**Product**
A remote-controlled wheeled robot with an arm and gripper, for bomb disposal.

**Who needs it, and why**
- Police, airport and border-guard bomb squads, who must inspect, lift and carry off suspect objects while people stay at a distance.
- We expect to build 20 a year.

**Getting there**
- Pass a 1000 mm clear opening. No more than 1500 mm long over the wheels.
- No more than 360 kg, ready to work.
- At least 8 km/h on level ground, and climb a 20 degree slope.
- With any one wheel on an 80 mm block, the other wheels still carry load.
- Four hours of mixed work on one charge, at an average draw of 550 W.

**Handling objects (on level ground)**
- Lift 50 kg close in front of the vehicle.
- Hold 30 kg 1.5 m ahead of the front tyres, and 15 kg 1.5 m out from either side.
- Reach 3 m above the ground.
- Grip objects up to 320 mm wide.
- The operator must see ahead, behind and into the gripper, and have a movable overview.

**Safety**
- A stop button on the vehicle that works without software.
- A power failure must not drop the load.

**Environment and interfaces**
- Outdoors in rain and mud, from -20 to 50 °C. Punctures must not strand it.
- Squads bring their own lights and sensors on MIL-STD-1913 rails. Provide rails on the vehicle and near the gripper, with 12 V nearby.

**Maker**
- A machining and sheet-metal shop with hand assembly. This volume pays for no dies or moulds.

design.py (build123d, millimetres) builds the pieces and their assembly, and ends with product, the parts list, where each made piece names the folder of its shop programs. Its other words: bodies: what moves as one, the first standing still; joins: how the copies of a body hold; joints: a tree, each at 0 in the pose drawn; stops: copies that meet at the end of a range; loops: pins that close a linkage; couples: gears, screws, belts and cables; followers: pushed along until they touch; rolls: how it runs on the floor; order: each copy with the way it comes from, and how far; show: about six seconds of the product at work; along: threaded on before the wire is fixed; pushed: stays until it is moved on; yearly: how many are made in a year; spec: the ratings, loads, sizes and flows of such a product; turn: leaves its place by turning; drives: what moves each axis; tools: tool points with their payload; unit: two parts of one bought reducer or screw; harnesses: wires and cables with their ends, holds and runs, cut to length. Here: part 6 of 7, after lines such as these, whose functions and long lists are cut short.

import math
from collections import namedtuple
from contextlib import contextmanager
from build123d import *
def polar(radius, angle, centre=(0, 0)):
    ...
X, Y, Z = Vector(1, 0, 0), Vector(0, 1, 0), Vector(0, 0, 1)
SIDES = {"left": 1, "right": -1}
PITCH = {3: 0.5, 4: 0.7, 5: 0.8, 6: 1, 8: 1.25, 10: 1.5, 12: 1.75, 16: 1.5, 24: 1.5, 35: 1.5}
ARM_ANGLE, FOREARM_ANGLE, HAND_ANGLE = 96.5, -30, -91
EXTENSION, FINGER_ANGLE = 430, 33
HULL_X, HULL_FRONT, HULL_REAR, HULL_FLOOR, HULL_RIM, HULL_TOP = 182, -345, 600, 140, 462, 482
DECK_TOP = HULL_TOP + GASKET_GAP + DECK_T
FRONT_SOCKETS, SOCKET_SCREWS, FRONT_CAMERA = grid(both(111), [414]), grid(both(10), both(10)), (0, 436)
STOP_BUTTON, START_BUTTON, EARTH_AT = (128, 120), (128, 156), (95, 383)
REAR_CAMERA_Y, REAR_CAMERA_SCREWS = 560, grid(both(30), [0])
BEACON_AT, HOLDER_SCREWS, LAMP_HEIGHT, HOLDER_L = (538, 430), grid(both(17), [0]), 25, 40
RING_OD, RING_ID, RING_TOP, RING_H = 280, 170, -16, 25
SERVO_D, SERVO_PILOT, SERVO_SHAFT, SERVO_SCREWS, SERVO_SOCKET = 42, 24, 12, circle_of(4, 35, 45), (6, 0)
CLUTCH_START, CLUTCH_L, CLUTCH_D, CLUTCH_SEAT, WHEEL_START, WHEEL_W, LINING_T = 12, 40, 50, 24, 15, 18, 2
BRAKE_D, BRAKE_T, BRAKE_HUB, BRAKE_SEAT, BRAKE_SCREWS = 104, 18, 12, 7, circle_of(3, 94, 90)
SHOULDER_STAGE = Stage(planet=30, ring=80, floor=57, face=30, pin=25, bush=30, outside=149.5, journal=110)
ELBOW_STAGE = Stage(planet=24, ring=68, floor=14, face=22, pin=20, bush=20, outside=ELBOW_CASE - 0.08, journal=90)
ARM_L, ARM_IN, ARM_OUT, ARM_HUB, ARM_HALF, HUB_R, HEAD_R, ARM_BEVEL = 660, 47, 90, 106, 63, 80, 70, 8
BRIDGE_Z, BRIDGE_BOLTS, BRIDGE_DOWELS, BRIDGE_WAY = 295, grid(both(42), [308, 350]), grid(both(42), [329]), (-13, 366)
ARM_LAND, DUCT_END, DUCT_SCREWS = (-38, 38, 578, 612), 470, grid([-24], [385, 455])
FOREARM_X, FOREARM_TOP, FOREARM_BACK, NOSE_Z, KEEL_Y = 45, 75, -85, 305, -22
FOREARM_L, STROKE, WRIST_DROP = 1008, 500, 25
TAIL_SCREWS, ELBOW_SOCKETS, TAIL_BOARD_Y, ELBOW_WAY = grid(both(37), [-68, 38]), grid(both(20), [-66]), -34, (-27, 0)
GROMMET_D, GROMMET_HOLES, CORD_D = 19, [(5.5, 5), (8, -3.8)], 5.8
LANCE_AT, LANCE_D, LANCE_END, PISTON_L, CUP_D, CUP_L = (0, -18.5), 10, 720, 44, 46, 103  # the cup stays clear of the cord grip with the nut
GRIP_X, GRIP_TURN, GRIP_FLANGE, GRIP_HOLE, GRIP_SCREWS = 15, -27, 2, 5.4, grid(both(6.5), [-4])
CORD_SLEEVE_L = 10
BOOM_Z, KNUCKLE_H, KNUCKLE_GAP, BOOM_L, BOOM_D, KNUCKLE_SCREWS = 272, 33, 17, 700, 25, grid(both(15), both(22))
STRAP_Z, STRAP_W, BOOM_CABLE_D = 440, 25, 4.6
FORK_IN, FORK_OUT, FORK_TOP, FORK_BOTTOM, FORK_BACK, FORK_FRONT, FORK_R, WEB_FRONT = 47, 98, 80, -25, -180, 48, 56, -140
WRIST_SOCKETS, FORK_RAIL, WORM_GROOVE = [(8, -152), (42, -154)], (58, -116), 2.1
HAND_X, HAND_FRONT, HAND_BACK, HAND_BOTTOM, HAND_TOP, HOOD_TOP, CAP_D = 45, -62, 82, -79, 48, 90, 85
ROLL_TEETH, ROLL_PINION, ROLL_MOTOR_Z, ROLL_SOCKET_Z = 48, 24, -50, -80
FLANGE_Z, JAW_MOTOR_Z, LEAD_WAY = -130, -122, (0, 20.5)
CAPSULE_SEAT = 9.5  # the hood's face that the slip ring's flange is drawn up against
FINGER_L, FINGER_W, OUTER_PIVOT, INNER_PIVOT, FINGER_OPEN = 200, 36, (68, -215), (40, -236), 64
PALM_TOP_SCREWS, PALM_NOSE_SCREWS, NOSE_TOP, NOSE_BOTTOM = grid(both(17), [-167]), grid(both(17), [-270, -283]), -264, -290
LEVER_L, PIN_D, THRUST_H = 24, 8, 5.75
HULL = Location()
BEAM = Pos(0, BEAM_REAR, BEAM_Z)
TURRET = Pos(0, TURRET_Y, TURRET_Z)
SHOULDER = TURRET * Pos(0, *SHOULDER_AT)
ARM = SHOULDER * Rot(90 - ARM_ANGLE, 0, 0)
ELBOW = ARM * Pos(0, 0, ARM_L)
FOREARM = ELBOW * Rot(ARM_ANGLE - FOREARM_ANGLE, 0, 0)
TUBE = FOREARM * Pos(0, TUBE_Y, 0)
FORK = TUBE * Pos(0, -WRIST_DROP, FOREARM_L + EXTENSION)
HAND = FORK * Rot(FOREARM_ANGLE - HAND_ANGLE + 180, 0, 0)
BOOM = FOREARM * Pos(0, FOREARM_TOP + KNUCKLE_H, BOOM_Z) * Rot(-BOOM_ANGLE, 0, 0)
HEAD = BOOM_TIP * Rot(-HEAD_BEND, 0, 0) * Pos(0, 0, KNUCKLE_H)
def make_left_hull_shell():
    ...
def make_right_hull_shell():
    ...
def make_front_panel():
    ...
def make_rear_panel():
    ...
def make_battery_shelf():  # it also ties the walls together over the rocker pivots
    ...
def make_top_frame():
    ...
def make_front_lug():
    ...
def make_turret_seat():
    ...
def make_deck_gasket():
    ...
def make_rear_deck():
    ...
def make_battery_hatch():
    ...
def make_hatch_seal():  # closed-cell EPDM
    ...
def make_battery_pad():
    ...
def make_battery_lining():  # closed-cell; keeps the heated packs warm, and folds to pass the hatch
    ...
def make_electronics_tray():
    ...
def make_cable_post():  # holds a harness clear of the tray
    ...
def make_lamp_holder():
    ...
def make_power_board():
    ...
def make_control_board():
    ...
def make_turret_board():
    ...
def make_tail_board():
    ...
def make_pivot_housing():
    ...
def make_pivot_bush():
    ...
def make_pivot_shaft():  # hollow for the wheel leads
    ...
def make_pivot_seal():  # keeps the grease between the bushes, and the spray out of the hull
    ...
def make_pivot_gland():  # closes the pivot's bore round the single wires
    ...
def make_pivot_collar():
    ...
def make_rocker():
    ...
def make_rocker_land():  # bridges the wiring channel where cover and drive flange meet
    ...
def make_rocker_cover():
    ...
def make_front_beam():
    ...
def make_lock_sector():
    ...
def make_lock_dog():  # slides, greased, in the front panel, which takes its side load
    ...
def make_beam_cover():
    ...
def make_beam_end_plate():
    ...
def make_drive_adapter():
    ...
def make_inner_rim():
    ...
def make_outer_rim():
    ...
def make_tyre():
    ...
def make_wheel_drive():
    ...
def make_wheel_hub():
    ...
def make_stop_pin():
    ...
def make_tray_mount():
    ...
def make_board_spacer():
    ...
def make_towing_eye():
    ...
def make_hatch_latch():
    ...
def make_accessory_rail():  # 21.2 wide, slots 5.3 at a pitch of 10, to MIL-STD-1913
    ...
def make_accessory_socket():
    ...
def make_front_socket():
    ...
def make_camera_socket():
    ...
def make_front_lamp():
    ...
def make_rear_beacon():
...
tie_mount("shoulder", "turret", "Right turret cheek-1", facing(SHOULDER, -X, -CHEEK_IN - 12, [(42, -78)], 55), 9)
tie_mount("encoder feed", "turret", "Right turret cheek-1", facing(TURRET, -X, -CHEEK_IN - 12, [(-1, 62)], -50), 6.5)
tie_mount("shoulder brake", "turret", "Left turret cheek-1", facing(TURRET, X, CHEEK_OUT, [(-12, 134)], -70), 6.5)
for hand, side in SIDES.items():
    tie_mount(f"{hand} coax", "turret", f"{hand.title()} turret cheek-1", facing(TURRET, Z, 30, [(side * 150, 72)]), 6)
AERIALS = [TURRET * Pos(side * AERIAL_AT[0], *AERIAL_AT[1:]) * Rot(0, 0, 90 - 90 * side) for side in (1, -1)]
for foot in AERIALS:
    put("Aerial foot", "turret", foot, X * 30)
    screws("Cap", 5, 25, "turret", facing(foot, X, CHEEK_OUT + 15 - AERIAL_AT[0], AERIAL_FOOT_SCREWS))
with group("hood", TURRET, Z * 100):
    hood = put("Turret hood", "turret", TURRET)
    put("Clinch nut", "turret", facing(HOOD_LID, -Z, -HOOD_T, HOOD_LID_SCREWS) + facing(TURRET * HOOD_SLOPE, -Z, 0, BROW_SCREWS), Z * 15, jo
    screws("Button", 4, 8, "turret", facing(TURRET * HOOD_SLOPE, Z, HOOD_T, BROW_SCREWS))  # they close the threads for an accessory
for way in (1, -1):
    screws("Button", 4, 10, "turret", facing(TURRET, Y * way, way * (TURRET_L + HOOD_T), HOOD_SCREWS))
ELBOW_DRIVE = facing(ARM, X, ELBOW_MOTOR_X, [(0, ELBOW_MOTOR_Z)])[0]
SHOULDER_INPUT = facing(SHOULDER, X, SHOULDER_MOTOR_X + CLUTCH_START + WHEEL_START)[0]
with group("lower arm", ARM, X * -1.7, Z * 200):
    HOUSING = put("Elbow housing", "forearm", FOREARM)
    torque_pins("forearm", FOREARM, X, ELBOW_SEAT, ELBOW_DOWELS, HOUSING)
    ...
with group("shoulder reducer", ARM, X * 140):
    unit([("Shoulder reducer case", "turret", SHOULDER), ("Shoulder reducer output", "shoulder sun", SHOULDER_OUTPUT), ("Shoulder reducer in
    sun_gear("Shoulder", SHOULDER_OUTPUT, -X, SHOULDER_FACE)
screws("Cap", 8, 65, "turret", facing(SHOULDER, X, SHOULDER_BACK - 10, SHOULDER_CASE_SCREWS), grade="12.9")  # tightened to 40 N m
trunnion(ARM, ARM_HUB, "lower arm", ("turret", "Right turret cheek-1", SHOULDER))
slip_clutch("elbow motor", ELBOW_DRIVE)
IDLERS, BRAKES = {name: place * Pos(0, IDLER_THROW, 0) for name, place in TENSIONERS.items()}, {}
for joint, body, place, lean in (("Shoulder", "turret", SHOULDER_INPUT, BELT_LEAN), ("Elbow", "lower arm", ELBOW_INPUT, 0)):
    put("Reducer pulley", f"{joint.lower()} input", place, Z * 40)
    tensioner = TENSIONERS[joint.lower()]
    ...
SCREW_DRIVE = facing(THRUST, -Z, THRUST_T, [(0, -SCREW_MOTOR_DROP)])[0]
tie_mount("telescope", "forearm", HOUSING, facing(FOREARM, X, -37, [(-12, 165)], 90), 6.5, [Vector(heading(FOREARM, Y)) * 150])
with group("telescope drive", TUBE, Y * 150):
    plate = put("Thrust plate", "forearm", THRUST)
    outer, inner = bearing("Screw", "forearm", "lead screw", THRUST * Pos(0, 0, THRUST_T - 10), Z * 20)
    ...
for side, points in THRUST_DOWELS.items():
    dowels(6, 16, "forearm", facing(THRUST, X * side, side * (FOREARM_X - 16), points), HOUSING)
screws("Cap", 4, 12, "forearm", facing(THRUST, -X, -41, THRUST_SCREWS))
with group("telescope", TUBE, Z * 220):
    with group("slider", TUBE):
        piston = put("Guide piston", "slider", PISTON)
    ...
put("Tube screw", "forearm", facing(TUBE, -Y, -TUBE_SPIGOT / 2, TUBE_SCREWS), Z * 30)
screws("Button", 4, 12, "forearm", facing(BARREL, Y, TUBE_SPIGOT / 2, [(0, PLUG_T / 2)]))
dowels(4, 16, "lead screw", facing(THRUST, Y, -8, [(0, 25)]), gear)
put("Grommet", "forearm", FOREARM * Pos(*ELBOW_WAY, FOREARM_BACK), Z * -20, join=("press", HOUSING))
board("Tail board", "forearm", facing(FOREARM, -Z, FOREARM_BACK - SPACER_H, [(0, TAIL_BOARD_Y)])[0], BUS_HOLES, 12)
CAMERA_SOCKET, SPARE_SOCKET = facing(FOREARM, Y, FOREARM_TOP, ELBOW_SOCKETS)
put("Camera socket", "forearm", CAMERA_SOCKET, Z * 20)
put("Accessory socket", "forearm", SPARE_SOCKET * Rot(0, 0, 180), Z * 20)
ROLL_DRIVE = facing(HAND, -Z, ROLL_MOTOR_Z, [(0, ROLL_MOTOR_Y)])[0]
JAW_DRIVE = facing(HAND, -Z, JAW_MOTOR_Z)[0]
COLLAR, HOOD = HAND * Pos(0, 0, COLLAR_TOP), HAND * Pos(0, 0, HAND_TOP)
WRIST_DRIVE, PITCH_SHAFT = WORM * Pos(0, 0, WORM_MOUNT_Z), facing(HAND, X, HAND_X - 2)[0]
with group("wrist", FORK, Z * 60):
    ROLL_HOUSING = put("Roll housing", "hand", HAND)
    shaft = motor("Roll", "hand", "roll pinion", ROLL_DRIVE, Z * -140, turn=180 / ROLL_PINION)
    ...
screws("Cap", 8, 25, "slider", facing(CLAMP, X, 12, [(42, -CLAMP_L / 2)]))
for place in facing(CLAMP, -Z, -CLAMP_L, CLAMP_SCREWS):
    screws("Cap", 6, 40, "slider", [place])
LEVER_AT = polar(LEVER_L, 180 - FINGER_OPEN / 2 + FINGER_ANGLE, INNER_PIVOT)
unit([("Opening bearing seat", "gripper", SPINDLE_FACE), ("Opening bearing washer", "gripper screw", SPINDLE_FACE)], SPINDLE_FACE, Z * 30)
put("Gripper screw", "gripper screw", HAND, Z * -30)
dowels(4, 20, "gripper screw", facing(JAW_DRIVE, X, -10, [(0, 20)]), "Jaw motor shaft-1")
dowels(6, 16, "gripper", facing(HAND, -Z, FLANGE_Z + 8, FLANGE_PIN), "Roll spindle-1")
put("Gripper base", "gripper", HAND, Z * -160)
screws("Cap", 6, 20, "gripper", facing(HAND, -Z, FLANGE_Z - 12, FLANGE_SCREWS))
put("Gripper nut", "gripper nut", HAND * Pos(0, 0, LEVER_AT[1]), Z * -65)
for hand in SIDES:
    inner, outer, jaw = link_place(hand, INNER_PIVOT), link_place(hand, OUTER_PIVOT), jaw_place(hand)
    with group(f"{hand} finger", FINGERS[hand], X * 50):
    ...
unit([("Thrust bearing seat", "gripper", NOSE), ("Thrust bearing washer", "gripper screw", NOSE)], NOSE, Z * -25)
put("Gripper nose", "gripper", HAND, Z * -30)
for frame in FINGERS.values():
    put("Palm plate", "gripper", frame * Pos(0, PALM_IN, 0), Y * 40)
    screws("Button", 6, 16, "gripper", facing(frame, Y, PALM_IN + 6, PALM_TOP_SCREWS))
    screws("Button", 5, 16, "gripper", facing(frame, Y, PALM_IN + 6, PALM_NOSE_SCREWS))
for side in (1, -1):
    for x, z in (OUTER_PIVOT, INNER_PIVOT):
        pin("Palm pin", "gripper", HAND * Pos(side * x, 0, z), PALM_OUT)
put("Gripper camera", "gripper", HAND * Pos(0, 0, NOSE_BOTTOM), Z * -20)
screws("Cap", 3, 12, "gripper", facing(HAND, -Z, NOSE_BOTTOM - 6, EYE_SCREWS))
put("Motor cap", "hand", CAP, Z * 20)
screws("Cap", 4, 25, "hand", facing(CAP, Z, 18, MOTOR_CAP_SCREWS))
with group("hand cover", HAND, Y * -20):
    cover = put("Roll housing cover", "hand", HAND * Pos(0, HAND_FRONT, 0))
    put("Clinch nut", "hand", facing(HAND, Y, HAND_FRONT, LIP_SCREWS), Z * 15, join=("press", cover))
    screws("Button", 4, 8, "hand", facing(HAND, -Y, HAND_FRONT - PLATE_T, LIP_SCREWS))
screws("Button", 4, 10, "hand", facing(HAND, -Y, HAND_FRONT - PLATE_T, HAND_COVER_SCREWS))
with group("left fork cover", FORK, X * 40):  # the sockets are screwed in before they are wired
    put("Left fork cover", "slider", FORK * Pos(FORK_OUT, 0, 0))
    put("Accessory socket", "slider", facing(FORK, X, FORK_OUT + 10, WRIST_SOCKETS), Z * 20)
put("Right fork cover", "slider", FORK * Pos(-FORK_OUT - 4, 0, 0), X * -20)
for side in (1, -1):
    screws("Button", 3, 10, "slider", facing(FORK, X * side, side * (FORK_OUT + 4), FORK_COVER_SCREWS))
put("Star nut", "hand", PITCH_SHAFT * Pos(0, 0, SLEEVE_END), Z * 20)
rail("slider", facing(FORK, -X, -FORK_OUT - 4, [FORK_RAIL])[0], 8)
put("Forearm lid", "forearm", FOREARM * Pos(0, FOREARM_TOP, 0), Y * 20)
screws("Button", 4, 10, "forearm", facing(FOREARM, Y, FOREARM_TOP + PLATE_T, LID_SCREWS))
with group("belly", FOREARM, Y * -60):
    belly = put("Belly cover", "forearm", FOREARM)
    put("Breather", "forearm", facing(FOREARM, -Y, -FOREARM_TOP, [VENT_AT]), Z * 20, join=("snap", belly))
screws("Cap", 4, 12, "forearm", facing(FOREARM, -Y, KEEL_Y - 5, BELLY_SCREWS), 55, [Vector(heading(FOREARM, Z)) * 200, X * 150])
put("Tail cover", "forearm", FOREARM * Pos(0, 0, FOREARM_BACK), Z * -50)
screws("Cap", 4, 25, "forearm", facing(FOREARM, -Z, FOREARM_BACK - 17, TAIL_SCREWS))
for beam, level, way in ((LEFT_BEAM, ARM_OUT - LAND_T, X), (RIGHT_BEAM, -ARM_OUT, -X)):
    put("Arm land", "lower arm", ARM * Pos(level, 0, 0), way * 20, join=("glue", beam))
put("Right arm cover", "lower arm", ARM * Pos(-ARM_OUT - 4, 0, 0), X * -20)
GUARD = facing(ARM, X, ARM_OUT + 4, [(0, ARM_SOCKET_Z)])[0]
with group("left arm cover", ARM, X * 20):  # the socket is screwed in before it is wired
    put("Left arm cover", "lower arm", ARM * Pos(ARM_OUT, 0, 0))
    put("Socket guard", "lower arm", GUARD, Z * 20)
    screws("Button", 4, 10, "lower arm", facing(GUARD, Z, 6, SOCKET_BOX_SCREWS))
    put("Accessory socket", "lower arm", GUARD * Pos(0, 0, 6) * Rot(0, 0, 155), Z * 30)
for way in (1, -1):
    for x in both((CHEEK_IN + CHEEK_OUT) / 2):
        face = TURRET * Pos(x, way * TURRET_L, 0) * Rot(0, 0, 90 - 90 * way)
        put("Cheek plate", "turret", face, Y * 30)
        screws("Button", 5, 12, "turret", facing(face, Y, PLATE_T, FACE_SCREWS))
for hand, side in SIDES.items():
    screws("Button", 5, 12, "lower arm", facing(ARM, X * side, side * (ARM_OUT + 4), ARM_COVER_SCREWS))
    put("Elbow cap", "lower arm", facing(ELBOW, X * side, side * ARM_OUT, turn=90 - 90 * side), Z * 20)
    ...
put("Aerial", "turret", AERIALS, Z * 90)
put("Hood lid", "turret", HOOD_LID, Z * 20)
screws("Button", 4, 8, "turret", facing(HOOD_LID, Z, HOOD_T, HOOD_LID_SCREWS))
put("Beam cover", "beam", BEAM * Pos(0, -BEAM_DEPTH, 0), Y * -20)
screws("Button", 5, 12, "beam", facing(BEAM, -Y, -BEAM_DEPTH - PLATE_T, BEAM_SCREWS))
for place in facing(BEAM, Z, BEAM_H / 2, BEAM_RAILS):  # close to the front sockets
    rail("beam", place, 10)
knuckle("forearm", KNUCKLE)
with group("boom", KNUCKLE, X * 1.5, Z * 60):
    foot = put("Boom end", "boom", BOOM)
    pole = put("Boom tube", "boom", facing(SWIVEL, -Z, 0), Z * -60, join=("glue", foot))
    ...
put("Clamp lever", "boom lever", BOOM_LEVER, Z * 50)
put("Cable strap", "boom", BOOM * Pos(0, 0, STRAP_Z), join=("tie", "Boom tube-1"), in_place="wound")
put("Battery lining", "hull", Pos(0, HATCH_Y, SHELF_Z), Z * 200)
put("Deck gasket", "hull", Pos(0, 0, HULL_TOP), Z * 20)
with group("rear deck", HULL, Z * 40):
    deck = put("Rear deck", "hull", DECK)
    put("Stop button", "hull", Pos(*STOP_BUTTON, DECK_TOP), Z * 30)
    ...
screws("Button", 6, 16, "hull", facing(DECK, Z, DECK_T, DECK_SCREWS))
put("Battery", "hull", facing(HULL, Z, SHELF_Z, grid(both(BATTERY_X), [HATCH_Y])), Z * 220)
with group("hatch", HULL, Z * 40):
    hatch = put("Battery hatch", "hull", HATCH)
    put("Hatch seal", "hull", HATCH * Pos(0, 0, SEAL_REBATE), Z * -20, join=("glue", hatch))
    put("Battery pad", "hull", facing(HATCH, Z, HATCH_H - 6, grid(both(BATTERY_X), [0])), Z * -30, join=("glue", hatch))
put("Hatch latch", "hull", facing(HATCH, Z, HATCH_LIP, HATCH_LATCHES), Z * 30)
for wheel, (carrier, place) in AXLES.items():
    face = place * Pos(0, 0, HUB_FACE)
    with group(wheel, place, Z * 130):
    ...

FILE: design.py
# ======== Wiring
# Rails: VBAT, 48 V 60 A from two packs, each with its switch and 30 A fuse; +48V, 50 A behind the contactor; two of 12 V, 5 A each, from the power board's converters.
# Each motor has its controller, brake output and encoder in its own case, and takes 48 V and CAN. Its controller caps the supply current at the figure below,
# so peak torque is had at part speed; the control board shares out the 50 A, and slows the wheels while the arm works.
#   wheels, 6 x 8.3 A: F1 to F6, harnesses Beam, Left rocker and Right rocker; turret motor and axle lock, 5.5 A: F7, Turret drive
#   arm, 18 A in all: F8, Turret feed; the turret board fuses the shoulder (9 A), and through Lower arm the elbow (8 A) and the forearm (11 A)
#   the tail board fuses, through Forearm, the telescope (3.5 A) and the spiral cord (7.6 A) to wrist and roll (Wrist) and, past the slip ring, the jaws (Gripper)
#   the brakes of shoulder and elbow hang on their motors' brake outputs; the chopper (F12) holds +48V under 56 V
# The vital 12 V, 3.1 A in all, has no socket on it: F13 feeds the radio (1.3 A), F11 the control board, stop line, slewing encoder, rear camera and lamps (1.8 A).
# The other 12 V takes 4.4 A with all sockets loaded: F14 feeds the front camera and sockets (0.9 A), F10 the arm's encoders, cameras and sockets (3.5 A);
#   the turret board fuses the shoulder's encoder again, and the tail board the boom camera (1.2 A), the elbow's socket (1.2 A) and the wrist (0.8 A).
# CAN, 250 kbit/s, is a twisted pair from the control board to the jaw motor, with 120 ohm at these two ends, and stubs under 1.5 m.
# Each of the four cameras has a screened video line of its own to an input of the radio.
# The stop button (Deck buttons, Buttons) feeds the STOP line. Without it, and with no firmware: the contactor opens (Link, Coil); each wheel drive loses its torque
# and drops its brake; and the chopper puts its resistor across +48V, so that the arm's drives can't keep the rail up, and their brakes fall in too.
# The control board precharges +48V through 10 ohm (F15, Link), and closes the contactor only once the rail has settled; the STOP line cuts the precharge too.
# Crimp housings go on after threading. Ring lugs, XT60, SMA and M12 plugs come fitted and are only connected in place
HARNESSES = []
COLOURS = {"48V": "red", "GND": "black", "+12V": "orange", "CANH": "yellow", "CANL": "green", "VIDEO": "white", "SCREEN": "black", "STOP": "violet", "VSENSE": "grey",
           "START": "brown", "ENABLE": "blue", "PRECHARGE": "blue", "COIL": "blue", "BRAKE": "brown", "RELEASE": "blue"}
SIGNAL_PINS, DRIVE_PINS, LAMP_PINS, BRAKE_PINS = "+12V GND CANH CANL", "48V GND CANH CANL", "+12V GND", "BRAKE RELEASE"
FRONT_PINS, REAR_PINS, BOOM_PINS = (f"{SIGNAL_PINS} VIDEO_{camera} SCREEN_{camera}" for camera in ("FRONT", "REAR", "BOOM"))
RADIO_PINS = f"{FRONT_PINS} VIDEO_REAR SCREEN_REAR VIDEO_BOOM SCREEN_BOOM VIDEO_HAND SCREEN_HAND"
WHEEL_PINS, POWER_PINS, MOTOR_PINS = f"{DRIVE_PINS} STOP", "48V +12V CANH GND - CANL", "48V CANH GND CANL"
ROCKER_PINS, BEAM_PINS = ("48V CANH CANL - GND STOP", "- CANH CANL 48V - STOP - GND"), ("48V CANH CANL - STOP GND", "- CANH CANL 48V - - - - GND STOP")
BUTTON_PINS, RADIO_FEED = "+12V STOP START ENABLE", 9
FEED_PINS = "48V 48V_2 +12V CANH VIDEO_FRONT VIDEO_REAR GND GND_2 - CANL SCREEN_FRONT SCREEN_REAR"
ARM_PINS, ELBOW_PINS = "- 48V +12V CANH VIDEO_BOOM VIDEO_HAND - GND - CANL SCREEN_BOOM SCREEN_HAND", "48V - - - - - GND"
TAIL_PINS, CORD_PINS = "48V +12V CANH VIDEO_BOOM VIDEO_HAND GND - CANL SCREEN_BOOM SCREEN_HAND", "48V +12V CANH VIDEO_HAND GND - CANL SCREEN_HAND"


def plug(board_copy, ref, **words):
    return {"board": board_copy, "ref": ref, "keyed": "its label, and the length of its branch", "fitted_in_place": True, **words}


def lead(copy, frame, at, out, by="lead", row=None, **words):
    return {"on": copy, "by": by, "at": point(frame, *at), "out": heading(frame, out), **({"row": heading(frame, row)} if row else {}), "fitted_in_place": True, **words}


def tags(copy, frame, at, out, **words):
    """Solder cups of a unit, wired after the harness is threaded."""
    return lead(copy, frame, at, out, "solder", pitch=2, **words)


def socket_on(copy, frame, at, out, by="Mini-Fit 2x2"):
    return lead(copy, frame, at, out, by, Y if out.X else X, keyed="the length of its branch")


def branch(frame, at, along, **words):
    return {"at": point(frame, *at), "along": heading(frame, along), **words}


def splice(body, frame, at, along):
    return branch(frame, at, along, by="splice", body=body, fitted_in_place=True)


def via(frame, *places):
    return [point(frame, *place) for place in places]


def wires(start, start_pins, end, end_pins, amps=0.3, rail="48V", heavy=24, fine=24, small_amps=0.3, small_rail="+12V"):
    """A wire for each net that both ends have; the 48 V pair has the heavy gauge, CAN is a twisted pair, and video a coax."""
    start_pins, end_pins, found = start_pins.split(), end_pins.split(), []

    def cable(kind, across, *pins):
        return {"kind": kind, "d": across, "from": start, "to": end, "cores": [core(pin, start_pins, end_pins) for pin in pins]}

    for pin in (pin for pin in end_pins if pin in start_pins and pin != "-"):
        net, _, camera = pin.partition("_")
        loaded = net in ("48V", "GND") or (net == "+12V" and "48V" not in end_pins)
        if net == "CANH":
            found.append(cable("2x0.14 PTFE twisted pair, robot flex", 2, pin, "CANL"))
        elif net == "VIDEO":
            found.append(cable("coax, 75 ohm, highly flexible", 1.15, pin, f"SCREEN_{camera}"))
        elif net not in ("CANL", "SCREEN"):
            found.append([{"48V": rail, "+12V": small_rail}.get(net, net), f"{start}.{start_pins.index(pin) + 1}", f"{end}.{end_pins.index(pin) + 1}",
                          f"AWG{heavy if loaded else fine} silicone {COLOURS[net]}", amps if loaded else 0.05 if net in ("VSENSE", "START", "ENABLE", "PRECHARGE") else small_amps])
    return found


def video(start, start_pins, end, end_pins):
    """The video lines alone: they pass a splice uncut."""
    return wires(start, start_pins, end, " ".join(pin if pin.startswith(("VIDEO", "SCREEN")) else "-" for pin in end_pins.split()))


def core(pin, start_pins, end_pins, amps=0.05, net=None, size=""):
    net = net or ("GND" if pin.startswith("SCREEN") else pin)
    return [net, str(start_pins.index(pin) + 1), str(end_pins.index(pin) + 1), COLOURS[pin.partition("_")[0]] + size, amps]


def harness(name, after, ends, runs, connections, holds=None, cover="braid"):
    """Each run goes from one end or hold, by its way points, to the next."""
    cut = CUT_LENGTHS[name.rstrip(" 12")]
    ties = {stop: TIES[stop] for run in runs for stop in (run[0], run[-1]) if stop not in ends and stop in TIES}
    HARNESSES.append({"name": name, "after": after, "ends": ends, "holds": ties | (holds or {}),
                      "wires": [c for c in connections if isinstance(c, list)], "cables": [c for c in connections if isinstance(c, dict)],
                      "runs": [{"via": [run[0], length, *run[1:]], **({"cover": cover} if cover else {})} for run, length in zip(runs, cut)]})


def tied_early(name):
    """A tie that is closed on the bench, before its room is shut."""
    return TIES[name] | {"after": TIES[name]["tie"]}


def inline(by, body, frame, out, mates, **words):
    """One half of a plug pair."""
    return {"by": by, "at": point(frame), "out": heading(frame, out), "row": heading(frame, Y), "mates": mates, "body": body, "fitted_in_place": True, **words}


def lamp_plug(copy, body, feed, aside=0):
    """The lamp's own leads end in a plug behind the wall; this gives the half that feeds it."""
    foot, name = LAMP_FEET[copy], copy.replace("-", " ")
    pair = Pos(0, aside, 0) * foot * Pos(0, 0, -72)
    harness(name, f"@lamp {list(LAMP_FEET).index(copy) + 1}", {"lamp": lead(copy, foot, (0, -12, LAMP_HEIGHT), Y), "plug": inline("JST SM 2", body, pair, Z, feed)},
            [["plug", *via(foot, (0, 0, -16), (0, 0, -8), (0, 1, 12)), "lamp"]], wires("plug", LAMP_PINS, "lamp", LAMP_PINS), cover=None)
    return inline("JST SM 2", body, pair, -Z, f"{name}.plug")


def encoder_lead(number, frame, face):
    return tags(f"Encoder head-{number}", frame, (-face - 19, 0, -53), -Z)


CUT_LENGTHS = {  # the free length of each run, in turn
    "Contactor": [89, 89, 89, 130, 150, 160],
    "Coil": [130, 145, 145, 175],
    "Link": [270, 215],
    "Front fittings": [195, 280, 100, 70, 160, 230, 95],
    "Front lamp": [95],
    "Beam": [175, 310, 160, 265, 265, 270, 270],
    "Left rocker": [140, 255, 140, 232, 65, 65],
    "Right rocker": [140, 255, 140, 232, 65, 65],
    "Turret drive": [105, 90, 105, 395, 220, 95],
    "Deck buttons": [65, 130, 80],
    "Buttons": [230, 130],
    "Deck camera": [125],
    "Rear beacon": [100],
    "Rear fittings": [315, 260, 215, 90, 135, 105, 90],
    "Left battery": [265, 250],
    "Right battery": [205, 240],
    "Chopper": [215, 48],
    "Turret feed": [150, 155, 325, 185],
    "Shoulder motor": [140],
    "Shoulder brake": [75, 205],
    "Radio": [65],
    "Shoulder encoder": [130, 160],
    "Left aerial": [120, 130],
    "Right aerial": [120, 130],
    "Lower arm": [235, 290, 175, 170, 135, 320, 75, 83, 60, 125, 65, 265, 95],
    "Camera socket": [120],
    "Accessory socket": [125],
    "Forearm": [100, 110, 174, 88, 110, 649, 1549, 155],
    "Wrist": [100, 170, 75, 65, 70, 90, 55, 220, 55, 105, 135],
    "Gripper": [33, 70, 247],
    "Boom": [525, 272, 360],
}
MAIN, LOGIC, TURRET_BUS, TAIL_BUS = "Power board-1", "Control board-1", "Turret board-1", "Tail board-1"
HULL_TIED = TIES["rear panel"]["tie"]

# ---- In the hull
harness("Contactor", HULL_TIED,
        {"feed": plug(MAIN, "J3", by="ring M5", out=[0, -1, 0]), "back": plug(MAIN, "J4", by="ring M5", out=[0, -1, 0]),
         "a1": lead("Contactor-1", CONTACTOR, (-14, 0, 56), Y, "ring M6", Z), "a2": lead("Contactor-1", CONTACTOR, (14, 0, 56), Y, "ring M6", Z)},
        [["feed", "main rear"], ["back", "main rear"], ["main rear", "main front"], ["main front", [-60, -183, 200], "main post"],
         ["main post", [-42, -232, 312], "a1"], ["main post", [-20, -226, 308], "a2"]],
        [["VBAT", "feed.1", "a1.1", "10 mm2 silicone red", 50], ["+48V", "a2.1", "back.1", "10 mm2 silicone red", 50]], cover=None)
harness("Coil", HULL_TIED, {"board": plug(LOGIC, "J2"), "contactor": lead("Contactor-1", CONTACTOR, (-29, 0, 30), -X)},
        [["board", [-138, 100, 318], "coil rear"], ["coil rear", "coil middle"], ["coil middle", "coil front"], ["coil front", [-130, -295, 375], "contactor"]],
        wires("board", "STOP COIL", "contactor", "STOP COIL"))
LINK_PINS = "+12V GND CANH CANL STOP VSENSE PRECHARGE"
harness("Link", HULL_TIED, {"power": plug(MAIN, "J10"), "control": plug(LOGIC, "J1")},
        [["power", [85, 62, 245], [0, 45, 258], "link"], ["link", [-128, 70, 300], [-118, 135, 362], "control"]], wires("power", LINK_PINS, "control", LINK_PINS))
harness("Front fittings", HULL_TIED,
        {"board": plug(MAIN, "J11"), "joint": splice("hull", HULL, (135, -292, 410), -X), "camera": lead("Front camera-1", HULL, (0, HULL_FRONT + 26, FRONT_CAMERA[1]), Y),
         **{f"socket {k}": tags(f"Front socket-{k}", HULL, (x, HULL_FRONT + 8, z), Y) for k, (x, z) in enumerate(FRONT_SOCKETS, 1)}},
        [["board", [125, 90, 245], "wall middle"], ["wall middle", [160, -190, 290], "wall front"], ["wall front", [162, -282, 402], "joint"],
         ["joint", [108, -302, 413], "socket 1"], ["joint", [30, -292, 432], "camera"], ["joint", [0, -290, 415], [-38, -318, 442], "front panel"],
         ["front panel", [-98, -312, 440], [-111, -312, 418], "socket 2"]],
        wires("board", SIGNAL_PINS, "joint", SIGNAL_PINS, 1, small_rail="12V_FRONT")
        + [w for end in ("camera", "socket 1", "socket 2") for w in wires("joint", SIGNAL_PINS, end, SIGNAL_PINS, small_rail="12V_FRONT")]
        + video("board", FRONT_PINS, "camera", FRONT_PINS))
harness("Beam", HULL_TIED,
        {"board": plug(MAIN, "J5"), **{f"drive {k}": socket_on(f"Wheel drive-{k}", AXLES[f"front {hand} wheel"][1], (0, 0, -46), -Z, "Mini-Fit 2x3") for k, hand in enumerate(SIDES, 1)},
         **{f"lamp {k}": lamp_plug(f"Front lamp-{k}", "beam", f"Beam.lamp {k}") for k in (1, 2)}},
        [["board", [16, 42, 216], [14, 26, 196], [12, -20, 180], "beam feed"],
         ["beam feed", [30, -150, 185], [26, -195, 215], *via(PIVOTS["beam"], (0, 0, -95)), "beam gland"], ["beam gland", "beam"],
         *(["beam", *via(BEAM, (side * 35, -190, -65), (side * 120, -135, -30)), f"drive {k}"] for k, side in ((1, 1), (2, -1))),
         *(["beam", *via(BEAM, (side * 25, -210, -60), (side * 140, -218, -45)), f"lamp {k}"] for k, side in ((1, 1), (2, -1)))],
        [w for k, pins, rail in zip((1, 2), BEAM_PINS, ("48V_FL", "48V_FR"))
         for w in wires("board", pins, f"drive {k}", WHEEL_PINS, 8.3, rail, 18, small_amps=0.02) + wires("board", "- - - - - - +12V GND", f"lamp {k}", LAMP_PINS)])
for (hand, side), ref, first in zip(SIDES.items(), ("J6", "J7"), (3, 5)):
    pivot, axles = PIVOTS[f"{hand} rocker"], ("middle", "rear")
    harness(f"{hand.title()} rocker", HULL_TIED,
            {"board": plug(MAIN, ref), **{axle: socket_on(f"Wheel drive-{k}", AXLES[f"{axle} {hand} wheel"][1], (-56, 0, -28), -X, "Mini-Fit 2x3") for k, axle in enumerate(axles, first)}},
            [["board", [side * 55, 148, 255], f"{hand} pivot"],
             [f"{hand} pivot", [side * 28, 238, 258], *via(pivot, (0, 0, -105)), f"{hand} rocker gland"],
             [f"{hand} rocker gland", *via(pivot, (side * -8, 0, 50), (side * -40, 0, 54)), f"middle {hand}"],
             [f"middle {hand}", *via(pivot, (side * -50, 12, 50), (side * 50, 12, 50)), f"rear {hand}"], *([f"{axle} {hand}", axle] for axle in axles)],
            [w for axle, pins in zip(axles, ROCKER_PINS) for w in wires("board", pins, axle, WHEEL_PINS, 8.3, f"48V_{axle[0]}{hand[0]}".upper(), 18, small_amps=0.02)])

harness("Turret drive", "@turret seat",
        {"board": plug(MAIN, "J8"), "joint": splice("hull", HULL, (78, -70, 215), Z), "motor": socket_on("Turret motor-1", TURRET_DRIVE, (35, 0, -150), X),
         "lock": socket_on("Axle lock-1", LOCK, (0, 64, 35), Y, "Micro-Fit 2x2"), "encoder": lead("Slewing outer ring-1", RING, (133, 0, -RING_H), -Z)},
        [["board", [86, 38, 216], "turret feed"], ["turret feed", [78, -58, 182], "joint"], ["joint", [80, -45, 250], "motor"],
         ["joint", [50, -110, 290], [-70, -110, 320], [-92, -220, 332], "lock"], ["joint", [110, -110, 300], "slewing"], ["slewing", "encoder"]],
        wires("board", POWER_PINS, "joint", POWER_PINS, 5.5, "48V_TURRET", 18) + wires("joint", POWER_PINS, "motor", DRIVE_PINS, 4.8, "48V_TURRET", 18)
        + wires("joint", POWER_PINS, "lock", DRIVE_PINS, 0.7, "48V_TURRET", 20) + wires("joint", POWER_PINS, "encoder", SIGNAL_PINS, 0.1))
# The deck is wired on the bench. Its two plug pairs are reached through the hatch with the packs out and their lining folded in; undone, they let it lift right off
BUTTON_PAIR, CAMERA_PAIR = ("JST SM 4", "hull", Pos(134, 240, 420)), ("JST SM 6", "hull", Pos(-10, 545, 430) * Rot(0, 90, 0))
harness("Deck buttons", TIES["deck"]["tie"],
        {"plug": inline(*BUTTON_PAIR, Z, "Buttons.deck", after="@rear deck"), "stop": lead("Stop button-1", HULL, (*STOP_BUTTON, DECK_TOP - 24), -Z, "solder"),
         "start": lead("Start button-1", HULL, (*START_BUTTON, DECK_TOP - 24), -Z, "solder")},
        [["plug", "deck"], ["deck", [138, 165, 445], [130, 132, 438], "stop"], ["deck", [130, 168, 447], "start"]],
        wires("plug", BUTTON_PINS, "stop", "+12V STOP", 0.4, small_amps=0.4) + wires("plug", BUTTON_PINS, "start", "START ENABLE"), cover=None)
harness("Buttons", HULL_TIED, {"board": plug(MAIN, "J13"), "deck": inline(*BUTTON_PAIR, -Z, "Deck buttons.plug", after="@rear deck")},
        [["board", [140, 105, 310], "buttons"], ["buttons", [142, 222, 368], "deck"]], wires("board", BUTTON_PINS, "deck", BUTTON_PINS, 0.4, small_amps=0.4))
harness("Deck camera", "Rear camera-1",
        {"plug": inline(*CAMERA_PAIR, -Z, "Rear fittings.camera", after="@rear deck"), "camera": lead("Rear camera-1", HULL, (0, REAR_CAMERA_Y, DECK_TOP), -Z)},
        [["plug", [-52, 548, 445], [-30, 555, 460], [-4, 560, 468], "camera"]], wires("plug", REAR_PINS, "camera", REAR_PINS), cover=None)
harness("Rear fittings", HULL_TIED,
        {"board": plug(MAIN, "J12"), "joint": splice("hull", HULL, (50, 566, 380), Z), "camera": inline(*CAMERA_PAIR, Z, "Deck camera.plug", after="@rear deck"),
         **{f"lamp {k}": lamp_plug(f"Rear beacon-{k}", "hull", f"Rear fittings.lamp {k}", 18) for k in (1, 2)}},
        [["board", [25, 125, 250], [110, 140, 320], "bay front"], ["bay front", "bay rear"], ["bay rear", [150, 548, 346], [72, 566, 340], "joint"],
         ["joint", [56, 560, 420], "lamp 1"], ["joint", [42, 552, 421], "camera"], ["joint", [36, 574, 415], "rear panel"], ["rear panel", "lamp 2"]],
        wires("board", SIGNAL_PINS, "joint", SIGNAL_PINS, 0.9) + wires("joint", SIGNAL_PINS, "camera", SIGNAL_PINS) + video("board", REAR_PINS, "camera", REAR_PINS)
        + [w for k in (1, 2) for w in wires("joint", SIGNAL_PINS, f"lamp {k}", LAMP_PINS)])
for k, (hand, side), ref, way in zip((1, 2), SIDES.items(), ("J1", "J2"), ([-40, 75, 275], [-97, 110, 270])):
    harness(f"{hand.title()} battery", HULL_TIED,
            {"board": plug(MAIN, ref), "pack": lead(f"Battery dock-{k}", DOCKS[k - 1], (0, 0, -10), -Z, row=X)},
            [["board", way, f"{hand} battery"], [f"{hand} battery", [side * 40 - 30, 320, 215], "pack"]], wires("board", "GND 48V", "pack", "GND 48V", 25, "VBAT", 12), cover=None)
CHOPPER_PINS = "48V 48V_2 STOP GND GND_2"
harness("Chopper", HULL_TIED, {"board": plug(MAIN, "J14"), "unit": lead("Brake chopper-1", CHOPPER, (66, 0, 16), X)},
        [["board", [-122, 140, 240], [-158, 100, 242], "chopper"], ["chopper", "unit"]], wires("board", CHOPPER_PINS, "unit", CHOPPER_PINS, 9, "48V_CHOPPER", 18, small_amps=0.02))

# ---- In the turret
TURRET_TIED, HCS_AMPS = TIES["shoulder"]["tie"], 13  # the arm's feeds have Mini-Fit Plus HCS contacts
harness("Turret feed", TURRET_TIED, {"power": plug(MAIN, "J9", amps=HCS_AMPS), "bus": plug(TURRET_BUS, "J1", amps=HCS_AMPS)},
        [["power", [58, 36, 218], [46, -10, 185], "arm feed"], ["arm feed", [30, -110, 195], [4, -148, 225], "post"],
         ["post", *via(TURRET, (0, 0, -100), (-3, 0, 5), (18, 4, 28)), "turret floor"], ["turret floor", *via(TURRET, (85, 26, 30), (50, 44, 58), (2, 43, 66)), "bus"]],
        wires("power", FEED_PINS, "bus", FEED_PINS, 9, "48V_ARM>48V_IN", 18, 20, small_amps=3.5, small_rail="12V_ARM>+12V")
        + [["12V_RADIO", f"power.{RADIO_FEED}", f"bus.{RADIO_FEED}", "AWG24 silicone pink", 1.3]], cover=None)
harness("Shoulder motor", TURRET_TIED, {"bus": plug(TURRET_BUS, "J3"), "motor": socket_on("Shoulder motor-1", SHOULDER_DRIVE, (0, 0, -205), -Z)},
        [["bus", *via(TURRET, (-72, 25, 66), (-90, -25, 55)), "motor"]], wires("bus", MOTOR_PINS, "motor", DRIVE_PINS, 9, "48V_MOTOR", 18))
harness("Shoulder brake", "Joint brake-1",
        {"motor": socket_on("Shoulder motor-1", SHOULDER_DRIVE, (35, 0, -80), X, "Micro-Fit 2x2"), "brake": lead("Joint brake-1", SHOULDER_INPUT, (BRAKE_D / 2, 0, WHEEL_W + 10), X)},
        [["brake", *via(TURRET, (202, -22, 172)), "shoulder brake"], ["shoulder brake", *via(TURRET, (188, 14, 84), (165, 24, 70), (105, 22, 68)), "motor"]],
        wires("motor", BRAKE_PINS, "brake", BRAKE_PINS, small_amps=0.45))
harness("Radio", TURRET_TIED, {"bus": plug(TURRET_BUS, "J4"), "radio": lead("Radio-1", RADIO, (10, -19, 44), -Y)},
        [["bus", *via(TURRET, (-6, 76, 52)), "radio"]], wires("bus", RADIO_PINS, "radio", RADIO_PINS, 1.3, small_rail="12V_RADIO"), cover=None)
harness("Shoulder encoder", "Encoder head-2", {"bus": plug(TURRET_BUS, "J5"), "encoder": encoder_lead(2, SHOULDER, ARM_HUB)},
        [["bus", *via(TURRET, (-72, 62, 48), (-114, 28, 74)), "encoder feed"], ["encoder feed", *via(TURRET, (-127, -40, 48), (-127, -85, 90)), "encoder"]],
        wires("bus", SIGNAL_PINS, "encoder", SIGNAL_PINS, 0.1, small_rail="12V_ENCODER"))
for k, (hand, side), foot in zip((1, 2), SIDES.items(), AERIALS):
    harness(f"{hand.title()} aerial", f"Aerial-{k}",
            {"radio": lead("Radio-1", RADIO, (side * 50, -22, 44), -Y, "SMA"), "aerial": lead(f"Aerial-{k}", foot, (0, 0, -20), -Z)},
            [["radio", *via(TURRET, (side * 68, 68, 54), (side * 114, 70, 44)), f"{hand} coax"], [f"{hand} coax", *via(TURRET, (side * 190, 58, 62)), "aerial"]],
            [{"kind": "coax RG316", "d": 2.5, "from": "radio", "to": "aerial", "amps": 0.2}], cover=None)

# ---- In the arm
GROMMET = [branch(FOREARM, (ELBOW_WAY[0], y, FOREARM_BACK + 4), Z, by="Grommet-1") for _, y in GROMMET_HOLES]
harness("Lower arm", TAIL_BUS,
        {"turret": plug(TURRET_BUS, "J2", amps=HCS_AMPS), "tail": plug(TAIL_BUS, "J1", amps=HCS_AMPS), "joint": splice("lower arm", ARM, (-74, 12, 430), Z),
         "motor": socket_on("Elbow motor-1", ELBOW_DRIVE, (0, 0, -72), -Z, "Mini-Fit 2x3"), "brake": lead("Joint brake-2", BRAKES["Elbow"], (0, -BRAKE_D / 2, 2), -Y, row=X),
         "encoder": encoder_lead(1, ELBOW, FOREARM_X), "socket": tags("Accessory socket-4", GUARD, (0, 0, -2), -Z)},
        [["turret", *via(TURRET, (-56, 48, 76), (-114, 42, 62), (-140, 5, 62)), "shoulder"],
         ["shoulder", *via(SHOULDER, (-150, 20, -38), (-150, 4, -8), (-120, 0, 0)), *via(ARM, (-85, 0, 0), (-62, 0, 28)), "arm root"],
         ["arm root", "arm middle"], ["arm middle", *via(ARM, (-74, 22, 335)), "joint"], ["joint", *via(ARM, (-78, -8, 365), (-66, 0, 331)), "motor"],
         ["joint", *via(ARM, (-72, -6, 385), (-55, *BRIDGE_WAY), (52, *BRIDGE_WAY), (64, BRIDGE_WAY[0], 377), (59, BRIDGE_WAY[0], 402), (59, BRIDGE_WAY[0], DUCT_END - 8)), "arm socket"],
         ["arm socket", *via(ARM, (66, -12, 512), (78, -9, 528)), "socket"],
         ["arm socket", *via(ARM, (60, -16, 510)), "arm brake"], ["arm brake", "brake"], ["joint", "arm head"], ["arm head", "encoder"],
         ["arm head", *via(ELBOW, (-82, -10, -60), (-88, -3, -18), (-65, 0, 0)), *via(FOREARM, (-42, 3, 0), (-27, 4, -22), (-27, 4, -50)), "way"],
         ["way", *via(FOREARM, (-27, 0, -112), (-24, -25, -130)), "tail"]],
        wires("turret", ARM_PINS, "joint", POWER_PINS, 11, "48V_ON", 18, 20, small_amps=3.5) + video("turret", ARM_PINS, "tail", TAIL_PINS)
        + wires("joint", POWER_PINS, "tail", TAIL_PINS, 11, "48V_ON>48V_IN", 18, 20, small_amps=3.2)
        + wires("turret", ELBOW_PINS, "motor", DRIVE_PINS, 8, "48V_ELBOW", 18) + wires("joint", POWER_PINS, "motor", "- - CANH CANL")
        + wires("motor", f"{DRIVE_PINS} {BRAKE_PINS}", "brake", BRAKE_PINS, small_amps=0.45)
        + wires("joint", POWER_PINS, "encoder", SIGNAL_PINS, 0.1, heavy=22) + wires("joint", POWER_PINS, "socket", SIGNAL_PINS, heavy=22),
        {"way": GROMMET[0], "arm root": tied_early("arm root")}, None)
for ref, copy, place, side, pins in (("J5", "Camera socket-1", CAMERA_SOCKET, 1, BOOM_PINS), ("J4", "Accessory socket-1", SPARE_SOCKET, -1, SIGNAL_PINS)):
    harness(copy[:-2], copy, {"bus": plug(TAIL_BUS, ref), "socket": tags(copy, place, (0, 0, -8), -Z)},
            [["bus", *via(FOREARM, (11 + side * 11, 2, -116), (side * 18, 54, -92)), "socket"]], wires("bus", pins, "socket", pins, 1.2, small_rail=f"12V_{ref}"))
COIL_TURNS, COIL_START, COIL_END = 12, LANCE_END + 24, FOREARM_L + EXTENSION + FORK_BACK - 20
COIL = [(*polar((CUP_D - CORD_D) / 2, 45 * k - 90), COIL_START + (COIL_END - COIL_START) * k / (8 * COIL_TURNS + 1)) for k in range(1, 8 * COIL_TURNS + 2)]
CORD_CORES = {"48V": (7.6, "48V_ON", " 0.75 mm2"), "GND": (7.6, "GND", " 0.75 mm2"), "+12V": (0.8, "12V_ON>+12V")}
# The cord is bought with its twelve turns heat-set, and a straight tail at each end; CAN is a twisted pair in it, and video a screened core
CORD = {"kind": "7x0.14 PUR spiral robot cable", "d": CORD_D, "from": "onward", "to": "wrist",
        "cores": [core(pin, CORD_PINS.split(), CORD_PINS.split(), *CORD_CORES.get(pin, ())) for pin in CORD_PINS.split() if pin != "-"]}
WRIST_PAIR = "Micro-Fit 2x4", "slider", FORK * Pos(-86, 2, -108)  # in the right cheek: the wrist comes off here
# The cord is threaded through steady, sleeve and lance before the sliding tube goes over its turns; its rear tail is fed on through the housing
harness("Forearm", "Screw steady-1",
        {"onward": plug(TAIL_BUS, "J2", after=TAIL_BUS), "local": plug(TAIL_BUS, "J3", after=TAIL_BUS),
         "screw": socket_on("Telescope motor-1", SCREW_DRIVE, (*SERVO_SOCKET, -88), -Z, "Micro-Fit 2x2") | {"after": TAIL_BUS},
         "wrist": inline(*WRIST_PAIR, -Z, "Wrist.cord", amps=8.5, after="@wrist")},
        [["onward", *via(FOREARM, (-6, -26, -130), (-24, -5, -112)), "way"], ["local", *via(FOREARM, (8, -26, -131), (-20, -4, -114)), "way"],
         ["way", *via(FOREARM, (-25, -4, 0)), "gears"], ["gears", *via(FOREARM, (-31, 4, 106), (-31, -4, 135)), "telescope"],
         ["telescope", *via(FOREARM, (-28, -22, 205), (-12, -28, 230)), "screw"],
         ["gears", *via(FOREARM, (-29, 7, 104), (-27, 7, 116), (-14, 10, 127), (0, 11.5, 144), (0, 11.5, 400)), "lance"], ["lance", *via(TUBE, *COIL), "grip"],
         ["grip", *via(FORK, (0, 17, -151), (-55, 17, -158), (-80, 8, -146)), "wrist"]],
        [CORD, *wires("local", MOTOR_PINS, "screw", DRIVE_PINS, 3.5, "48V_MOTOR", 20)],
        {"way": GROMMET[1] | {"after": "Grommet-1"}, "grip": branch(GRIP, (GRIP_X, 0, -4), Z, by="Cord clamp-1", after="Cord clamp-1"),
         "gears": branch(FOREARM, (-29.5, 2, 86), Z), "telescope": TIES["telescope"] | {"after": TAIL_BUS},
         "lance": branch(TUBE, (*LANCE_AT, LANCE_END - CORD_SLEEVE_L / 2), Z, by="Cord sleeve-1")}, None)
harness("Wrist", "@wrist",
        {"cord": inline(*WRIST_PAIR, Z, "Forearm.wrist", amps=8.5), "joint": splice("slider", FORK, (-80, 46, -118), Z), "encoder": encoder_lead(3, FORK, HAND_X),
         "pitch": socket_on("Wrist motor-1", WRIST_DRIVE, (*SERVO_SOCKET, -90), -Z, "Micro-Fit 2x2"),
         **{f"socket {k}": tags(f"Accessory socket-{k}", FORK, (FORK_OUT + 2, y, z), -X) for k, (y, z) in enumerate(WRIST_SOCKETS, 2)},
         "hand joint": splice("hand", HAND, (24, -40, -8), Z), "ring": lead("Slip ring stator-1", HOOD, (0, 0, CAPSULE_SEAT), Z),
         "roll": socket_on("Roll motor-1", ROLL_DRIVE, (0, SERVO_D / 2 - 1, ROLL_SOCKET_Z), Y, "Micro-Fit 2x2") | {"after": "Roll pinion-1"}},
        [["cord", *via(FORK, (-88, 20, -74), (-86, 42, -88)), "joint"], ["joint", *via(FORK, (-72, 34, -152), (-55, 17, -165), (0, 15, -164)), "left"],
         ["left", *via(FORK, (62, 18, -162), (78, 38, -166)), "pitch"], ["left", *via(FORK, (62, 13, -158)), "socket 2"],
         ["left", *via(FORK, (62, 20, -157), (84, 38, -154)), "socket 3"], ["joint", *via(FORK, (-66, 22, -92)), "encoder"], ["joint", "fork"],
         ["fork", *via(FORK, (-84, 24, -36), (-86, 6, -9), (-62, 0, 0)), *via(HAND, (-38, -4, 0), (-26, -26, -10), (-24, -40, -34)), "hand"],
         ["hand", *via(HAND, (20, -40, -36)), "hand joint"], ["hand joint", *via(HAND, (26, -22, 22), (24, 10, 28), (10, 16, 30)), "roll"],
         ["hand joint", *via(HAND, (4, -32, 35), (0, -30, 60), (0, -14, 78)), "ring"]],
        wires("cord", CORD_PINS, "joint", POWER_PINS, 7.6, "48V_ON", 18, 26, small_amps=0.8) + video("cord", CORD_PINS, "ring", CORD_PINS)
        + wires("joint", POWER_PINS, "pitch", DRIVE_PINS, 3.5, "48V_ON", 20) + wires("joint", POWER_PINS, "encoder", SIGNAL_PINS, 0.1, heavy=26)
        + [w for k in (2, 3) for w in wires("joint", POWER_PINS, f"socket {k}", SIGNAL_PINS, heavy=26)]
        + wires("joint", POWER_PINS, "hand joint", POWER_PINS, 4.1, "48V_ON", 20, 26) + wires("hand joint", POWER_PINS, "roll", DRIVE_PINS, 2.3, "48V_ON", 20)
        + wires("hand joint", POWER_PINS, "ring", CORD_PINS, 1.8, "48V_ON", 20, 26),
        {"left": branch(FORK, (40, 16, -160), X)}, None)
harness("Gripper", "@slip ring",
        {"ring": lead("Slip ring rotor-1", HOOD, (0, 0, -41), -Z), "motor": socket_on("Jaw motor-1", JAW_DRIVE, (0, 4, -90), -Z, "Micro-Fit 2x2"),
         "camera": socket_on("Gripper camera-1", HAND, (0, 10, NOSE_BOTTOM - 3), Y, "JST SH 4") | {"after": "Gripper camera-1"}},
        [["ring", "motor"], ["ring", *via(HAND, (0, 12, -18), (0, 19.7, -34)), "spindle"],
         ["spindle", *via(HAND, (*LEAD_WAY, -125), (*LEAD_WAY, -150), (0, 20.5, -190), (0, 20.7, -286), (0, 21, -292.5)), "camera"]],
        wires("ring", CORD_PINS, "motor", DRIVE_PINS, 1.8, "48V_ON", 20) + wires("ring", CORD_PINS, "camera", f"{LAMP_PINS} VIDEO_HAND SCREEN_HAND", 0.1, heavy=28),
        {"spindle": branch(HAND, (0, 19.2, -54), Z, by="tape", on="Jaw motor-1")}, None)
HARNESSES[-1]["runs"][-1]["dressed"] = True  # it lies in the palm plate's groove
harness("Boom", "Clamp lever-2",
        {"elbow": lead("Camera socket-1", CAMERA_SOCKET, (0, 0, 12), Z, "M12 8", exit=heading(FOREARM, Z)), "camera": lead("Camera base-1", HEAD, (-28, 0, 36), -X)},
        [["elbow", *via(FOREARM, (22, 118, 60), (24, 150, 240)), "boom foot"], ["boom foot", *via(BOOM, (*polar(18, -20), 240), (*polar(18, -45), 305), (*polar(18, -70), 370)), "strap"],
         ["strap", *via(BOOM, (0, -28, STRAP_Z + 70), (0, -55, BOOM_L - 90)), *via(HEAD, (-75, 0, 15)), "camera"]],
        [{"kind": "6x0.14 screened robot cable, twisted pairs", "d": BOOM_CABLE_D, "from": "elbow", "to": "camera",
          "cores": [core(pin, BOOM_PINS.split(), BOOM_PINS.split(), 1.2 if pin in LAMP_PINS else 0.05) for pin in BOOM_PINS.split()]}],
        {"boom foot": branch(BOOM, (BOOM_D / 2 + 3.2, 0, 170), Z, tie="Boom tube-1"),
         "strap": branch(BOOM, (0, -(BOOM_D + BOOM_CABLE_D) / 2, STRAP_Z), Z, by="Cable strap-1", after="Cable strap-1")}, None)


# ======== Joints and drives
def joint(name, on, moves, frame, axis, span=None, kind="hinge", **words):
    return {"name": name, "type": kind, "on": on, "moves": moves, "at": point(frame), "axis": heading(frame, axis), **({"range": span} if span else {}), **words}


def drive(name, by, rated, peak, speed, brake=True):
    return {"joint": name, "by": by, "rated": rated, "peak": peak, "speed": speed, "brake": brake}


def gear_motor(name):
    return [f"{name} motor-1", f"{name} motor shaft-1"]


def nut_travel(finger_angle):
    """How far the gripper's nut rises from where it is drawn."""
    return polar(LEVER_L, 180 - FINGER_OPEN / 2 + finger_angle, INNER_PIVOT)[1] - LEVER_AT[1]


NUT_RATIO = -PITCH[12] / 360
JAWS_SHUT, JAWS_OPEN = nut_travel(0) / NUT_RATIO, nut_travel(FINGER_OPEN) / NUT_RATIO
ELBOW_BEND, WRIST_BEND = FOREARM_ANGLE - ARM_ANGLE, HAND_ANGLE - FOREARM_ANGLE
STAGES = {"shoulder": SHOULDER_STAGE, "elbow": ELBOW_STAGE}

def copies(name, part):
    return [place * part for place in PLACES[name]]


if __name__ == "__main__":
    assembly = Compound(children=[
        *copies("Left hull shell", make_left_hull_shell()),  # Left hull shell
        *copies("Right hull shell", make_right_hull_shell()),  # Right hull shell
        *copies("Front panel", make_front_panel()),  # Front panel
        *copies("Rear panel", make_rear_panel()),  # Rear panel
        *copies("Battery shelf", make_battery_shelf()),  # Battery shelf
        *copies("Top frame", make_top_frame()),  # Top frame
        *copies("Front lug", make_front_lug()),  # Front lug
        *copies("Turret seat", make_turret_seat()),  # Turret seat
        *copies("Deck gasket", make_deck_gasket()),  # Deck gasket
        *copies("Rear deck", make_rear_deck()),  # Rear deck
        *copies("Battery hatch", make_battery_hatch()),  # Battery hatch
        *copies("Hatch seal", make_hatch_seal()),  # Hatch seal
        *copies("Battery pad", make_battery_pad()),  # Battery pad
        *copies("Battery lining", make_battery_lining()),  # Battery lining
        *copies("Electronics tray", make_electronics_tray()),  # Electronics tray
        *copies("Cable post", make_cable_post()),  # Cable post
        *copies("Lamp holder", make_lamp_holder()),  # Lamp holder
        *copies("Power board", make_power_board()),  # Power board
        *copies("Control board", make_control_board()),  # Control board
        *copies("Turret board", make_turret_board()),  # Turret board
        *copies("Tail board", make_tail_board()),  # Tail board
        *copies("Pivot housing", make_pivot_housing()),  # Pivot housing
        *copies("Pivot bush", make_pivot_bush()),  # Pivot bush
        *copies("Pivot shaft", make_pivot_shaft()),  # Pivot shaft
        *copies("Pivot seal", make_pivot_seal()),  # Pivot seal
        *copies("Pivot gland", make_pivot_gland()),  # Pivot gland
        *copies("Pivot collar", make_pivot_collar()),  # Pivot collar
        *copies("Rocker", make_rocker()),  # Rocker
        *copies("Rocker land", make_rocker_land()),  # Rocker land
        *copies("Rocker cover", make_rocker_cover()),  # Rocker cover
        *copies("Front beam", make_front_beam()),  # Front beam
        *copies("Lock sector", make_lock_sector()),  # Lock sector
        *copies("Lock dog", make_lock_dog()),  # Lock dog
        *copies("Beam cover", make_beam_cover()),  # Beam cover
        *copies("Beam end plate", make_beam_end_plate()),  # Beam end plate
        *copies("Drive adapter", make_drive_adapter()),  # Drive adapter
        *copies("Inner rim", make_inner_rim()),  # Inner rim
        *copies("Outer rim", make_outer_rim()),  # Outer rim
        *copies("Tyre", make_tyre()),  # Tyre
        *copies("Wheel drive", make_wheel_drive()),  # Wheel drive
        *copies("Wheel hub", make_wheel_hub()),  # Wheel hub
        *copies("Stop pin", make_stop_pin()),  # Stop pin
        *copies("Tray mount", make_tray_mount()),  # Tray mount
        *copies("Board spacer", make_board_spacer()),  # Board spacer
        *copies("Towing eye", make_towing_eye()),  # Towing eye
        *copies("Hatch latch", make_hatch_latch()),  # Hatch latch
        *copies("Accessory rail", make_accessory_rail()),  # Accessory rail
        *copies("Accessory socket", make_accessory_socket()),  # Accessory socket
        *copies("Front socket", make_front_socket()),  # Front socket
        *copies("Camera socket", make_camera_socket()),  # Camera socket
        *copies("Front lamp", make_front_lamp()),  # Front lamp
        *copies("Rear beacon", make_rear_beacon()),  # Rear beacon
        *copies("Stop button", make_stop_button()),  # Stop button
        *copies("Start button", make_start_button()),  # Start button
        *copies("Front camera", make_front_camera()),  # Front camera
        *copies("Rear camera", make_rear_camera()),  # Rear camera
        *copies("Battery", make_battery()),  # Battery
        *copies("Battery dock", make_battery_dock()),  # Battery dock
        *copies("Brake chopper", make_brake_chopper()),  # Brake chopper
        *copies("Contactor", make_contactor()),  # Contactor
        *copies("Axle lock", make_axle_lock()),  # Axle lock
        *copies("Lock bolt", make_lock_bolt()),  # Lock bolt
        *copies("Tie mount", make_tie_mount()),  # Tie mount
        *copies("Joint bearing outer ring", make_joint_bearing_outer_ring()),  # Joint bearing outer ring
        *copies("Joint bearing inner ring", make_joint_bearing_inner_ring()),  # Joint bearing inner ring
        *copies("Trunnion", make_trunnion()),  # Trunnion
        *copies("Trunnion spacer", make_trunnion_spacer()),  # Trunnion spacer
        *copies("Bearing keeper", make_bearing_keeper()),  # Bearing keeper
        *copies("Encoder ring", make_encoder_ring()),  # Encoder ring
        *copies("Encoder head", make_encoder_head()),  # Encoder head
        *copies("Clutch hub", make_clutch_hub()),  # Clutch hub
        *copies("Clutch plate", make_clutch_plate()),  # Clutch plate
        *copies("Clutch lining", make_clutch_lining()),  # Clutch lining
        *copies("Light disc spring", make_light_disc_spring()),  # Light disc spring
        *copies("Heavy disc spring", make_heavy_disc_spring()),  # Heavy disc spring
        *copies("Clutch nut", make_clutch_nut()),  # Clutch nut
        *copies("End washer", make_end_washer()),  # End washer
        *copies("Motor pulley", make_motor_pulley()),  # Motor pulley
        *copies("Reducer pulley", make_reducer_pulley()),  # Reducer pulley
        *copies("Shoulder belt", make_shoulder_belt()),  # Shoulder belt
        *copies("Elbow belt", make_elbow_belt()),  # Elbow belt
        *copies("Tensioner hub", make_tensioner_hub()),  # Tensioner hub
        *copies("Idler pulley", make_idler_pulley()),  # Idler pulley
        *copies("Joint brake", make_joint_brake()),  # Joint brake
        *copies("Brake disc", make_brake_disc()),  # Brake disc
        *copies("Brake stand", make_brake_stand()),  # Brake stand
        *copies("Brake post", make_brake_post()),  # Brake post
        *copies("Diamond pin", make_diamond_pin()),  # Diamond pin
        *copies("Shoulder ring gear", make_shoulder_ring_gear()),  # Shoulder ring gear
        *copies("Elbow ring gear", make_elbow_ring_gear()),  # Elbow ring gear
        *copies("Shoulder carrier", make_shoulder_carrier()),  # Shoulder carrier
        *copies("Elbow carrier", make_elbow_carrier()),  # Elbow carrier
        *copies("Shoulder planet", make_shoulder_planet()),  # Shoulder planet
        *copies("Elbow planet", make_elbow_planet()),  # Elbow planet
        *copies("Shoulder planet bush", make_shoulder_planet_bush()),  # Shoulder planet bush
        *copies("Elbow planet bush", make_elbow_planet_bush()),  # Elbow planet bush
        *copies("Shoulder sun", make_shoulder_sun()),  # Shoulder sun
        *copies("Elbow sun", make_elbow_sun()),  # Elbow sun
        *copies("Sun flange", make_sun_flange()),  # Sun flange
        *copies("Wear disc", make_wear_disc()),  # Wear disc
        *copies("Hub seal", make_hub_seal()),  # Hub seal
        *copies("Shoulder bearing outer ring", make_shoulder_bearing_outer_ring()),  # Shoulder bearing outer ring
        *copies("Shoulder bearing inner ring", make_shoulder_bearing_inner_ring()),  # Shoulder bearing inner ring
        *copies("Elbow bearing outer ring", make_elbow_bearing_outer_ring()),  # Elbow bearing outer ring
        *copies("Elbow bearing inner ring", make_elbow_bearing_inner_ring()),  # Elbow bearing inner ring
        *copies("Input bearing outer ring", make_input_bearing_outer_ring()),  # Input bearing outer ring
        *copies("Input bearing inner ring", make_input_bearing_inner_ring()),  # Input bearing inner ring
        *copies("Slewing outer ring", make_slewing_outer_ring()),  # Slewing outer ring
        *copies("Slewing inner ring", make_slewing_inner_ring()),  # Slewing inner ring
        *copies("Turret gear", make_turret_gear()),  # Turret gear
        *copies("Turret pinion", make_turret_pinion()),  # Turret pinion
        *copies("Friction flange", make_friction_flange()),  # Friction flange
        *copies("Turret hub", make_turret_hub()),  # Turret hub
        *copies("Stop ring", make_stop_ring()),  # Stop ring
        *copies("Turret clutch hub", make_turret_clutch_hub()),  # Turret clutch hub
        *copies("Turret clutch plate", make_turret_clutch_plate()),  # Turret clutch plate
        *copies("Turret clutch lining", make_turret_clutch_lining()),  # Turret clutch lining
        *copies("Turret disc spring", make_turret_disc_spring()),  # Turret disc spring
        *copies("Turret clutch nut", make_turret_clutch_nut()),  # Turret clutch nut
        *copies("Turret shaft washer", make_turret_shaft_washer()),  # Turret shaft washer
        *copies("Turret motor bracket", make_turret_motor_bracket()),  # Turret motor bracket
        *copies("Turret motor", make_turret_motor()),  # Turret motor
        *copies("Turret motor shaft", make_turret_motor_shaft()),  # Turret motor shaft
        *copies("Turret base", make_turret_base()),  # Turret base
        *copies("Left turret cheek", make_left_turret_cheek()),  # Left turret cheek
        *copies("Right turret cheek", make_right_turret_cheek()),  # Right turret cheek
        *copies("Cheek plate", make_cheek_plate()),  # Cheek plate
        *copies("Left turret cover", make_left_turret_cover()),  # Left turret cover
        *copies("Right turret cover", make_right_turret_cover()),  # Right turret cover
        *copies("Turret hood", make_turret_hood()),  # Turret hood
        *copies("Hood lid", make_hood_lid()),  # Hood lid
        *copies("Aerial foot", make_aerial_foot()),  # Aerial foot
        *copies("Aerial", make_aerial()),  # Aerial
        *copies("Aerial seal", make_aerial_seal()),  # Aerial seal
        *copies("Radio", make_radio()),  # Radio
        *copies("Shoulder motor", make_shoulder_motor()),  # Shoulder motor
        *copies("Shoulder motor shaft", make_shoulder_motor_shaft()),  # Shoulder motor shaft
        *copies("Shoulder reducer case", make_shoulder_reducer_case()),  # Shoulder reducer case
        *copies("Shoulder reducer output", make_shoulder_reducer_output()),  # Shoulder reducer output
        *copies("Shoulder reducer input", make_shoulder_reducer_input()),  # Shoulder reducer input
        *copies("Left arm beam", make_left_arm_beam()),  # Left arm beam
        *copies("Right arm beam", make_right_arm_beam()),  # Right arm beam
        *copies("Cable way cover", make_cable_way_cover()),  # Cable way cover
        *copies("Arm land", make_arm_land()),  # Arm land
        *copies("Wire duct", make_wire_duct()),  # Wire duct
        *copies("Left arm cover", make_left_arm_cover()),  # Left arm cover
        *copies("Right arm cover", make_right_arm_cover()),  # Right arm cover
        *copies("Socket guard", make_socket_guard()),  # Socket guard
        *copies("Elbow cap", make_elbow_cap()),  # Elbow cap
        *copies("Arm bridge", make_arm_bridge()),  # Arm bridge
        *copies("Elbow motor", make_elbow_motor()),  # Elbow motor
        *copies("Elbow motor shaft", make_elbow_motor_shaft()),  # Elbow motor shaft
        *copies("Motor cap", make_motor_cap()),  # Motor cap
